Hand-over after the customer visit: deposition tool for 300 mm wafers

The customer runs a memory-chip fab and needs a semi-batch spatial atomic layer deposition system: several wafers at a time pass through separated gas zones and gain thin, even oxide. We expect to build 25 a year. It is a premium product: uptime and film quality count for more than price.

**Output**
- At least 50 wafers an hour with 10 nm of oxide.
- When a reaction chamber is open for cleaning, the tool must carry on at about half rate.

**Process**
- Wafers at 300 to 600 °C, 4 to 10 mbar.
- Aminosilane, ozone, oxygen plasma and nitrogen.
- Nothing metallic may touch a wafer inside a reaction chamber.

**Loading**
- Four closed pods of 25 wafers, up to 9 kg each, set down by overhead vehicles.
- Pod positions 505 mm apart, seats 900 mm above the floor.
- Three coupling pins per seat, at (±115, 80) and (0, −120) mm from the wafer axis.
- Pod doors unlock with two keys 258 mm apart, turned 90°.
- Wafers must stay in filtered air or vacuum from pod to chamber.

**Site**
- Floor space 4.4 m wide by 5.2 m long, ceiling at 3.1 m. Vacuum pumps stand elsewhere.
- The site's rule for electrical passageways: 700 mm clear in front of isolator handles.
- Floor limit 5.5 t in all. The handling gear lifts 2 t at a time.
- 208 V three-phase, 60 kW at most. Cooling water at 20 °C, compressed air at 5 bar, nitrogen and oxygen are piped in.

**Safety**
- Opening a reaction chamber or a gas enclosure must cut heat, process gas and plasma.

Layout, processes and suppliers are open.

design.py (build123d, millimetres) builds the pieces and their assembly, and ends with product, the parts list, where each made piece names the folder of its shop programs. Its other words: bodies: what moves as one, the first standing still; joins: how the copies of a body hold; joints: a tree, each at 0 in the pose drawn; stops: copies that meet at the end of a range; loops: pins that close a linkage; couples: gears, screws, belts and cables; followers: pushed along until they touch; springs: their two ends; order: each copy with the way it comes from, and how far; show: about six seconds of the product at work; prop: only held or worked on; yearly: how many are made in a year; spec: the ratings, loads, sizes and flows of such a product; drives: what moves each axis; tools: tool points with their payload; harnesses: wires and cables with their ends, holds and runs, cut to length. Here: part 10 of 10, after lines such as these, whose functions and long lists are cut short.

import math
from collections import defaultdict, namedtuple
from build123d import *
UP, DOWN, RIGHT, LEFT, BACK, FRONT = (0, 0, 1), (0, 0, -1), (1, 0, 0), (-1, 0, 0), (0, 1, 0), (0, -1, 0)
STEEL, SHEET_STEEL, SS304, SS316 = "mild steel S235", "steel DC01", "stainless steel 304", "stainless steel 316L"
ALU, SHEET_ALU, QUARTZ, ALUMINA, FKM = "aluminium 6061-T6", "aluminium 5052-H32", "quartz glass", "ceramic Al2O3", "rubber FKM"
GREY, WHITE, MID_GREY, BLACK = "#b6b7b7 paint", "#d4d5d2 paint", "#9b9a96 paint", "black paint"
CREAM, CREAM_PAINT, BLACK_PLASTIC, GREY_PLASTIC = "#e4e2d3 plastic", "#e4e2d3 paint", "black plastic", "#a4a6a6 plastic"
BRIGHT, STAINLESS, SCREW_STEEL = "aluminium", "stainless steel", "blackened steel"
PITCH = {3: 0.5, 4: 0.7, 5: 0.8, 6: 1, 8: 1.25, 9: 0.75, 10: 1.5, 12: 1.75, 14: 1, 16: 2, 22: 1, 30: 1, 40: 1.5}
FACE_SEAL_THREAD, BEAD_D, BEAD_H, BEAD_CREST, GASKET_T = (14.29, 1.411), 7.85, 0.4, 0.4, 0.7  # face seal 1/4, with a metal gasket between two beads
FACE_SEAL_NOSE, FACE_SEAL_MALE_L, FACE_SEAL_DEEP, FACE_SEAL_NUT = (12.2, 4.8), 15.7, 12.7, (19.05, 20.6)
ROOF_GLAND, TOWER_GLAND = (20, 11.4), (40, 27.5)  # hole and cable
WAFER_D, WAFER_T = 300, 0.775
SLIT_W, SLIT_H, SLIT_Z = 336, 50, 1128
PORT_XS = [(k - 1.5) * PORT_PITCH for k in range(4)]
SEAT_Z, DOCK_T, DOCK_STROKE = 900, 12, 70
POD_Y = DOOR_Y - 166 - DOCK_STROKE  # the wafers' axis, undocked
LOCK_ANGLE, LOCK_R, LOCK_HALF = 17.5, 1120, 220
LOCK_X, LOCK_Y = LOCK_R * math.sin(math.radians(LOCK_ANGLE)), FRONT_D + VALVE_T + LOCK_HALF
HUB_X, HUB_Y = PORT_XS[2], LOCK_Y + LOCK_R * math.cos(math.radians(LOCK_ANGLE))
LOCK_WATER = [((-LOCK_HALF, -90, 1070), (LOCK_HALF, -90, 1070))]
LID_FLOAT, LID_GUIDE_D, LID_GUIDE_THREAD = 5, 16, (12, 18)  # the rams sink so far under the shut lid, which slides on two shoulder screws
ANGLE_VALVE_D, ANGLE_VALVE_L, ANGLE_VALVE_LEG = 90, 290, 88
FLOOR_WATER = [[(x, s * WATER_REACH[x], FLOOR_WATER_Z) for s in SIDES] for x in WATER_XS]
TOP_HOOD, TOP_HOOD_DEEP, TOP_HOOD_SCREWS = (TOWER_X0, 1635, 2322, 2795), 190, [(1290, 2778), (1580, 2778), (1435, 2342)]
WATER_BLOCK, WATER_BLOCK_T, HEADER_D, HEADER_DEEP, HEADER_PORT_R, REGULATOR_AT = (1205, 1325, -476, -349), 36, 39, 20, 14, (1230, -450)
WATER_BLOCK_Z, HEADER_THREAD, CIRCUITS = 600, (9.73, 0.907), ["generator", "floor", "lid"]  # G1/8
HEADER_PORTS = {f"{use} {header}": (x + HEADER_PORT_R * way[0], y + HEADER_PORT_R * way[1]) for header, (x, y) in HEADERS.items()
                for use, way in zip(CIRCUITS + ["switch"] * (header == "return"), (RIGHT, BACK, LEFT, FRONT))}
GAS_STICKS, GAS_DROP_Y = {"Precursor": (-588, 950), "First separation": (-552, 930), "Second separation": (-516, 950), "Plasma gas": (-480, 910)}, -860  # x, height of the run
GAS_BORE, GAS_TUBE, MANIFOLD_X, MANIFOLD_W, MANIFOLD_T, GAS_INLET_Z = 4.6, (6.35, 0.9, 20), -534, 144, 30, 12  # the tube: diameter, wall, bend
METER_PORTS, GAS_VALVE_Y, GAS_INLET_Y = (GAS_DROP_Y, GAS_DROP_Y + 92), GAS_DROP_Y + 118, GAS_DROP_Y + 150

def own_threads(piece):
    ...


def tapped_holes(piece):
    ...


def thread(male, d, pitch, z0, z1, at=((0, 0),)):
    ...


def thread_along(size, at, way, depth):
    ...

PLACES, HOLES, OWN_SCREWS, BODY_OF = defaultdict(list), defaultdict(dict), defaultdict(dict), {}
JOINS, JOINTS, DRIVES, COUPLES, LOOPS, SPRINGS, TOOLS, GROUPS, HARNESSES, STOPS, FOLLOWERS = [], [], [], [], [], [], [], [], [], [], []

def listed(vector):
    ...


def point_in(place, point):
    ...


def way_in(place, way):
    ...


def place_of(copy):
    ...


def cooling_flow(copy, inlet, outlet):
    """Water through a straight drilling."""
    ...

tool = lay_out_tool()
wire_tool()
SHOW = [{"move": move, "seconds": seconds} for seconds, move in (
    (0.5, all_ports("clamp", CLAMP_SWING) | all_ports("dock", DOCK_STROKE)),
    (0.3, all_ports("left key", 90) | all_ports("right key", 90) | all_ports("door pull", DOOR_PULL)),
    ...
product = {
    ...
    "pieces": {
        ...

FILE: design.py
        "Lid actuator column": {"bought": "self-locking electric lifting column actuator, 3 kN, stroke 355, servo motor 230 V 150 W with brake", "material": "aluminium", "finish": "#b0aeac paint", "grams": 9000, "threads": tapped_holes("Lid actuator column")},
        "Lid actuator ram": {"bought": "self-locking electric lifting column actuator, 3 kN, stroke 355, servo motor 230 V 150 W with brake", "material": "aluminium", "finish": BRIGHT, "grams": 3500, "threads": tapped_holes("Lid actuator ram")},
        "Lid guide screw": {"bought": "socket shoulder screw ISO 7379, 16 x 70, M12", "material": SS304, "finish": STAINLESS, "grams": 165, "threads": thread(True, LID_GUIDE_THREAD[0], PITCH[12], 0, -LID_GUIDE_THREAD[1])},
        "Window seal": {"bought": "O-ring 349 x 4", "material": "rubber FFKM", "finish": "black rubber", "grams": 27},
        "Plasma window": {"folder": "plasma_window", "material": QUARTZ, "finish": "#dfe4e6 plastic"},
        "Window bed": {"folder": "window_bed", "material": "PTFE", "finish": "white plastic"},
        "Window pad": {"folder": "window_pad", "material": "foam", "finish": "#b5533c plastic"},
        "Window clamp": {"folder": "window_clamp", "material": ALU, "finish": BRIGHT},
        "Faraday shield": {"folder": "faraday_shield", "material": "copper", "finish": "copper"},
        "Coil insulator": {"folder": "coil_insulator", "material": QUARTZ, "finish": "clear"},
        "Plasma coil": {"folder": "plasma_coil", "material": "copper", "finish": "gold"},
        "Plasma housing": {"folder": "plasma_housing", "material": SHEET_ALU, "finish": BRIGHT},
        "Matching box": {"bought": "automatic RF matching network 13.56 MHz, 1.5 kW, water-cooled, with two compression terminals for tube 6", "material": "aluminium", "finish": "#b9bab6 paint", "grams": 7500, "threads": tapped_holes("Matching box")},
        "Rear beam": {"folder": "rear_beam", "material": STEEL, "finish": "#c4c2c4 paint"},
        "Side beam": {"folder": "side_beam", "material": STEEL, "finish": "#c4c2c4 paint"},
        "Corner beam": {"folder": "corner_beam", "material": STEEL, "finish": "#c4c2c4 paint"},
        "Front beam": {"folder": "front_beam", "material": STEEL, "finish": "#c4c2c4 paint"},
        "Tower beam": {"folder": "tower_beam", "material": STEEL, "finish": "#c4c2c4 paint"},
        "Reactor leg": {"folder": "reactor_leg", "material": STEEL, "finish": MID_GREY},
        "Leg pad": {"folder": "leg_pad", "material": STEEL, "finish": MID_GREY},
        "Short post": {"folder": "short_post", "material": STEEL, "finish": MID_GREY},
        "Side post": {"folder": "side_post", "material": STEEL, "finish": "dark grey paint"},
        "Tall post": {"folder": "tall_post", "material": STEEL, "finish": WHITE},
        "Mast": {"folder": "mast", "material": STEEL, "finish": MID_GREY},
        "Overhead beam": {"folder": "overhead_beam", "material": STEEL, "finish": MID_GREY},
        "Overhead brace": {"folder": "overhead_brace", "material": STEEL, "finish": MID_GREY},
        "Hoist rail": {"folder": "hoist_rail", "material": SHEET_STEEL, "finish": BLACK},
        "Rack beam": {"folder": "rack_beam", "material": "aluminium 6063-T6", "finish": BRIGHT},
        "Rack post": {"folder": "rack_post", "material": "aluminium 6063-T6", "finish": BRIGHT},
        "Crossbar": {"folder": "crossbar", "material": "aluminium 6063-T6", "finish": BRIGHT},
        "Profile cap": {"bought": "end cap for profile 80 x 80", "material": "PA6", "finish": BLACK_PLASTIC, "grams": 28},
        "Rack foot": {"folder": "rack_foot", "material": STEEL, "finish": MID_GREY},
        "Rack plate": {"folder": "rack_plate", "material": STEEL, "finish": "#8f8780 paint"},
        "Rack pedestal": {"folder": "rack_pedestal", "material": STEEL, "finish": MID_GREY},
        "Transport bracket": {"folder": "transport_bracket", "material": STEEL, "finish": MID_GREY},
        "Ozone generator": {"bought": "water-cooled ozone generator with oxygen flow controller, normally closed inlet and outlet valves and destruct, 208 V 2 kW", "material": SS304, "finish": WHITE, "grams": 24000, "threads": tapped_holes("Ozone generator")},
        "Ozone line": {"folder": "ozone_line", "material": SS316, "finish": STAINLESS},
        "Ozone jacket": {"bought": "self-adhesive foil-faced foam wrap for tube 1/4, wound to 34 across", "material": "silicone foam", "finish": BRIGHT, "grams": 120},
        "Precursor line": {"folder": "precursor_line", "material": SS316, "finish": STAINLESS},
        "Precursor jacket": {"bought": "self-adhesive heating tape with Pt100 and terminal block under foam wrap, for tube 1/4, 2.3 m, 24 V 40 W", "material": "silicone foam", "finish": "#b5482a plastic", "grams": 260},
        "First separation line": {"folder": "first_separation_line", "material": SS316, "finish": STAINLESS},
        "Second separation line": {"folder": "second_separation_line", "material": SS316, "finish": STAINLESS},
        "Plasma gas line": {"folder": "plasma_gas_line", "material": SS316, "finish": STAINLESS},
        "Gas box wrap": {"folder": "gas_box_wrap", "material": SS304, "finish": STAINLESS},
        "Gas box floor": {"folder": "gas_box_floor", "material": SS304, "finish": STAINLESS},
        "Gas box top": {"folder": "gas_box_top", "material": SS304, "finish": STAINLESS},
        "Gas box door": {"folder": "gas_box_door", "material": SHEET_STEEL, "finish": WHITE},
        "Extract switch": {"bought": "differential air pressure switch 20 to 300 Pa, with screws, 24 V", "material": "PA6", "finish": GREY_PLASTIC, "grams": 150, "threads": own_threads("Extract switch")},
        "Gas manifold": {"folder": "gas_manifold", "material": SS316, "finish": STAINLESS, "threads": [thread_along(FACE_SEAL_THREAD, (x, GAS_INLET_Y, GAS_INLET_Z), FRONT, FACE_SEAL_DEEP) for x, run in GAS_STICKS.values()]},
        "Flow controller": {"bought": "mass flow controller 1.125 down port, to 20 slm, 24 V 4 W", "material": SS316, "finish": "#2f5e9e paint", "grams": 700, "threads": own_threads("Flow controller")},
        "Vaporiser": {"bought": "heated liquid vaporiser with flow control and shut-off for its carrier gas, 1.125 down port, 0.1 slm, 24 V 60 W", "material": SS316, "finish": STAINLESS, "grams": 1400, "threads": own_threads("Vaporiser")},
        "Hanging cable tray": {"folder": "hanging_cable_tray", "material": SS304, "finish": STAINLESS},
        "Hanging cable channel": {"folder": "hanging_cable_channel", "material": SHEET_STEEL, "finish": BLACK},
        "Heater conduit": {"folder": "heater_conduit", "material": SS304, "finish": STAINLESS},
        "Control conduit": {"folder": "control_conduit", "material": SS304, "finish": STAINLESS},
        "Control box": {"folder": "control_box", "material": SHEET_STEEL, "finish": "#c6c7c2 paint"},
        "Zone display": {"bought": "heater zone display 140 x 136, 24 V 6 W", "material": "ABS", "finish": BLACK_PLASTIC, "grams": 700, "threads": tapped_holes("Zone display")},
        "Stop station": {"bought": "control station with emergency-off button, 2 NC, and two hold-to-run buttons, 24 V", "material": "PC", "finish": "#e2c35e plastic", "grams": 380, "threads": own_threads("Stop station")},
        "Cable trunk": {"folder": "cable_trunk", "material": SHEET_STEEL, "finish": BLACK},
        "Trunk end box": {"folder": "trunk_end_box", "material": SHEET_STEEL, "finish": BLACK},
        "Base duct": {"folder": "base_duct", "material": SHEET_STEEL, "finish": MID_GREY},
        "Junction box": {"folder": "junction_box", "material": SHEET_STEEL, "finish": WHITE},
        "Side cover": {"folder": "side_cover", "material": SHEET_STEEL, "finish": WHITE},
        "Side cap": {"folder": "side_cap", "material": SHEET_STEEL, "finish": WHITE},
        "End cover": {"folder": "end_cover", "material": SHEET_STEEL, "finish": WHITE},
        "End box": {"folder": "end_box", "material": SHEET_STEEL, "finish": MID_GREY},
        "Hose trunk": {"folder": "hose_trunk", "material": SHEET_STEEL, "finish": BLACK},
        "Slotted duct": {"bought": "slotted wiring duct 60 x 60, 1000 long", "material": "PVC", "finish": "#b4b4b0 plastic", "grams": 450},
        "Tower floor": {"folder": "tower_floor", "material": STEEL, "finish": MID_GREY},
        "Lower tower wrap": {"folder": "lower_tower_wrap", "material": SHEET_STEEL, "finish": WHITE},
        "Middle tower wrap": {"folder": "middle_tower_wrap", "material": SHEET_STEEL, "finish": WHITE},
        "Upper tower wrap": {"folder": "upper_tower_wrap", "material": SHEET_STEEL, "finish": WHITE},
        "Tower shelf": {"folder": "tower_shelf", "material": SHEET_STEEL, "finish": WHITE},
        "Lower tower door": {"folder": "lower_tower_door", "material": SHEET_STEEL, "finish": WHITE},
        "Middle tower door": {"folder": "middle_tower_door", "material": SHEET_STEEL, "finish": WHITE},
        "Upper tower door": {"folder": "upper_tower_door", "material": SHEET_STEEL, "finish": WHITE},
        "Flush grip": {"bought": "snap-in flush pull for a cut-out 90 x 75", "material": "ABS", "finish": BLACK_PLASTIC, "grams": 30},
        "Lower door pull": {"bought": "snap-in flush pull for an opening 90 x 55", "material": "ABS", "finish": "#d4d5d2 plastic", "grams": 24},
        "Middle door pull": {"bought": "snap-in flush pull for an opening 120 x 100", "material": "ABS", "finish": "#d4d5d2 plastic", "grams": 48},
        "Top hood": {"folder": "top_hood", "material": SHEET_STEEL, "finish": WHITE},
        "Middle hood": {"folder": "middle_hood", "material": SHEET_STEEL, "finish": WHITE},
        "Top fan tray": {"folder": "top_fan_tray", "material": SHEET_STEEL, "finish": BLACK},
        "Middle fan tray": {"folder": "middle_fan_tray", "material": SHEET_STEEL, "finish": BLACK},
        "Cabinet fan": {"bought": "cabinet fan 120 x 25 with tapped corners, 24 V 6 W", "material": "PBT-GF30", "finish": BLACK_PLASTIC, "grams": 170, "threads": tapped_holes("Cabinet fan")},
        "Vent cover": {"folder": "vent_cover", "material": SHEET_ALU, "finish": WHITE},
        "Tower hatch": {"folder": "tower_hatch", "material": SHEET_STEEL, "finish": WHITE},
        "Isolator block": {"bought": "four circuit breakers with lockable rotary handles on a shrouded busbar base: 3-pole 80 A, 2-pole 6 A, two spare 16 A", "material": "PA6", "finish": BLACK_PLASTIC, "grams": 2760, "threads": own_threads("Isolator block")},
        "Isolator bridge": {"folder": "isolator_bridge", "material": SHEET_STEEL, "finish": WHITE},
        "Generator bay": {"folder": "generator_bay", "material": SHEET_STEEL, "finish": WHITE},
        "Generator bay lid": {"folder": "generator_bay_lid", "material": SHEET_STEEL, "finish": WHITE},
        "Generator bay front": {"folder": "generator_bay_front", "material": SHEET_STEEL, "finish": WHITE},
        "RF generator": {"bought": "RF generator 13.56 MHz 1.5 kW, 208 V", "material": "aluminium", "finish": BRIGHT, "grams": 18000, "threads": tapped_holes("RF generator")},
        "Utility box": {"folder": "utility_box", "material": SS304, "finish": STAINLESS},
        "Utility door": {"folder": "utility_door", "material": SS304, "finish": STAINLESS},
        "Corner cover": {"folder": "corner_cover", "material": SS304, "finish": WHITE},
        "Corner skirt": {"folder": "corner_skirt", "material": SS304, "finish": WHITE},
        "Roof gland": {"bought": "snap-in cable gland M20 for 7 to 13 mm", "material": "PA6", "finish": GREY_PLASTIC, "grams": 12},
        "Deck grommet": {"bought": "snap-in twin grommet for two cables of 11 to 12 mm", "material": "rubber EPDM", "finish": "black rubber", "grams": 6},
        "Tower gland": {"bought": "cable gland M40x1.5 for 19 to 28 mm", "material": "PA6", "finish": GREY_PLASTIC, "grams": 60, "threads": thread(True, TOWER_GLAND[0], PITCH[TOWER_GLAND[0]], 0, -10)},
        "Water manifold": {"folder": "water_manifold", "material": SS304, "finish": STAINLESS, "threads": thread(False, *HEADER_THREAD, WATER_BLOCK_Z, WATER_BLOCK_Z + WATER_BLOCK_T - HEADER_DEEP, HEADER_PORTS.values())},
        "Flow switch": {"bought": "calorimetric flow switch G1/8, 24 V 2 W", "material": SS316, "finish": STAINLESS, "grams": 180, "threads": thread(True, *HEADER_THREAD, 0, 12)},
        "Water feed hose": {"folder": "water_feed_hose", "material": SS304, "finish": STAINLESS},
        "Water return hose": {"folder": "water_return_hose", "material": SS304, "finish": STAINLESS},
        "Air hose": {"folder": "air_hose", "material": SS304, "finish": STAINLESS},
        "Button screw M4x8": {"bought": "ISO7380 M4x8", "material": SS304, "finish": SCREW_STEEL},
        "Button screw M4x12": {"bought": "ISO7380 M4x12", "material": SS304, "finish": SCREW_STEEL},
        "Cap screw M3x8": {"bought": "ISO4762 M3x8", "material": SS304, "finish": SCREW_STEEL},
        "Cap screw M4x12": {"bought": "ISO4762 M4x12", "material": SS304, "finish": SCREW_STEEL},
        "Cap screw M4x25": {"bought": "ISO4762 M4x25", "material": SS304, "finish": SCREW_STEEL},
        "Cap screw M4x35": {"bought": "ISO4762 M4x35", "material": SS304, "finish": SCREW_STEEL},
        "Cap screw M4x50": {"bought": "ISO4762 M4x50", "material": SS304, "finish": SCREW_STEEL},
        "Cap screw M4x60": {"bought": "ISO4762 M4x60", "material": SS304, "finish": SCREW_STEEL},
        "Cap screw M5x12": {"bought": "ISO4762 M5x12", "material": SS304, "finish": SCREW_STEEL},
        "Cap screw M5x16": {"bought": "ISO4762 M5x16", "material": SS304, "finish": SCREW_STEEL},
        "Cap screw M5x20": {"bought": "ISO4762 M5x20", "material": SS304, "finish": SCREW_STEEL},
        "Cap screw M5x25": {"bought": "ISO4762 M5x25", "material": SS304, "finish": SCREW_STEEL},
        "Cap screw M6x16": {"bought": "ISO4762 M6x16", "material": SS304, "finish": SCREW_STEEL},
        "Cap screw M6x20": {"bought": "ISO4762 M6x20", "material": SS304, "finish": SCREW_STEEL},
        "Cap screw M6x25": {"bought": "ISO4762 M6x25", "material": SS304, "finish": SCREW_STEEL},
        "Cap screw M6x30": {"bought": "ISO4762 M6x30", "material": SS304, "finish": SCREW_STEEL},
        "Cap screw M6x45": {"bought": "ISO4762 M6x45", "material": SS304, "finish": SCREW_STEEL},
        "Cap screw M6x50": {"bought": "ISO4762 M6x50", "material": SS304, "finish": SCREW_STEEL},
        "Cap screw M8x12": {"bought": "ISO4762 M8x12", "material": SS304, "finish": SCREW_STEEL},
        "Cap screw M8x20": {"bought": "ISO4762 M8x20", "material": SS304, "finish": SCREW_STEEL},
        "Cap screw M8x25": {"bought": "ISO4762 M8x25", "material": SS304, "finish": SCREW_STEEL},
        "Cap screw M8x30": {"bought": "ISO4762 M8x30", "material": SS304, "finish": SCREW_STEEL},
        "Cap screw M10x16": {"bought": "ISO4762 M10x16", "material": SS304, "finish": SCREW_STEEL},
        "Cap screw M10x110": {"bought": "ISO4762 M10x110", "material": SS304, "finish": SCREW_STEEL},
        "Cap screw M12x40": {"bought": "ISO4762 M12x40", "material": SS304, "finish": SCREW_STEEL},
        "Hex bolt M8x25": {"bought": "ISO4017 M8x25", "material": SS304, "finish": SCREW_STEEL},
        "O ring 9x1.5": {"bought": "ORING 9x1.5", "material": FKM},
        "O ring 16x2.5": {"bought": "ORING 16x2.5", "material": FKM},
        "O ring 24x3": {"bought": "ORING 24x3", "material": FKM},
        "O ring 44x3": {"bought": "ORING 44x3", "material": FKM},
        "O ring 46x4": {"bought": "ORING 46x4", "material": FKM},
        "O ring 78x4": {"bought": "ORING 78x4", "material": FKM},
        "O ring 112x4": {"bought": "ORING 112x4", "material": FKM},
        "O ring 116x4": {"bought": "ORING 116x4", "material": FKM},
        "O ring 196x4": {"bought": "ORING 196x4", "material": FKM},
        "O ring 360x4": {"bought": "ORING 360x4", "material": FKM},
        "O ring 1064x7": {"bought": "ORING 1064x7", "material": FKM},
        "O ring 1274x7": {"bought": "ORING 1274x7", "material": FKM},
    },
    "bodies": {"frame": [], **{joint["moves"]: [copy for copy, body in BODY_OF.items() if body == joint["moves"]] for joint in JOINTS}},
    "joins": JOINS,
    "joints": JOINTS,
    "stops": STOPS,
    "followers": FOLLOWERS,
    "couples": COUPLES,
    "loops": LOOPS,
    "springs": SPRINGS,
    "drives": DRIVES,
    "tools": TOOLS,
    "order": GROUPS + tool.steps,
    "show": SHOW,
    # Supplies. Front end: 208 V three-phase 16 A, through main switch, breaker and contactor to three servo drives (track, lift, turn, reach, aligner, four
    # vacuum motors) and two fan filter units; 24 V 20 A to the controller, ports, gauges, pilot valves, ioniser, light tower, stop button and door switch.
    # Each process module: 208 V three-phase 80 A, through main breaker and contactor to the heater controller (four zones, 18 kW) and, each across its own two
    # phases (19 A at most), the RF generator, the ozone generator and the drive of table and lid; 24 V 20 A to the controller, safety relay, limiter, flow
    # controllers, line heater, throttle valves, display and fan. The stop chain runs from the front end through an inline plug to each module's safety relay.
    # Every 24 V load hangs on a channel of a circuit protector. The pin lifts' reed switches free the arms and, through the safety relay, the table's torque; the gauges'
    # atmosphere switches end the venting; the isolation valves open on pilot air, and their switches free the process gases; each door lift's encoder goes to its port's bus node.
    # Fluids of each process module: water 16 l/min at 20 C and 4 bar, in three circuits (RF generator; ozone generator and reactor floor; matching box, coil
    # and lid), with a flow switch on the return; nitrogen through valves with orifices to the lid's centre and the spindle; oxygen to the ozone generator. Nitrogen vents locks and transfer chamber.
    "harnesses": HARNESSES,
    "spec": {
        "grams": 4500000,
        "size": [None, None, TOP_HOOD[3]],
        "mates": [["Dock plate-1", "load port", [PORT_XS[0], POD_Y, SEAT_Z], UP], ["Port door-1", "port door"],
                  ["Slit valve body-1", "slit 300"], ["Left lock body-1", "slit 300", [HUB_X - LOCK_X, LOCK_Y - LOCK_HALF, SLIT_Z], FRONT],
                  ["Turntable-2", "wafer pocket 300"], ["Roughing valve-1", "KF40 flange"],
                  ["Isolation valve-1", "ISO-F63 flange", listed(point_in(place_of("Isolation valve-1"), (-ANGLE_VALVE_LEG, 0, -ANGLE_VALVE_LEG))), listed(way_in(place_of("Isolation valve-1"), LEFT))]],
        "vacuum": ["Transfer chamber-1", "Left lock body-1", "Right lock body-1", "Left reactor body-1", "Right reactor body-1"],
        "flows": [cooling_flow("Left reactor body-1", *FLOOR_WATER[0]), cooling_flow("Left lock body-1", *LOCK_WATER[0])],
        "mbar": 0.01,
        "wetted": ["Left reactor body-1", "Reactor lid-1", "Turntable-1", "Gas nozzle-1", "Plasma window-1", "Gas manifold-1", "Isolation valve-1"],
        "meets": ["aminosilane", "ozone", "O2 plasma", "N2"],
        "wafer": WAFER_D,
        "range_c": [20, 600],
        "hot": {"Heater-1": 750, "Heater-2": 750},  # the quartz sheaths, with the table at 600
        "rpm": 240,
        "volts": 208,
        "watts": 52000,
    },
}
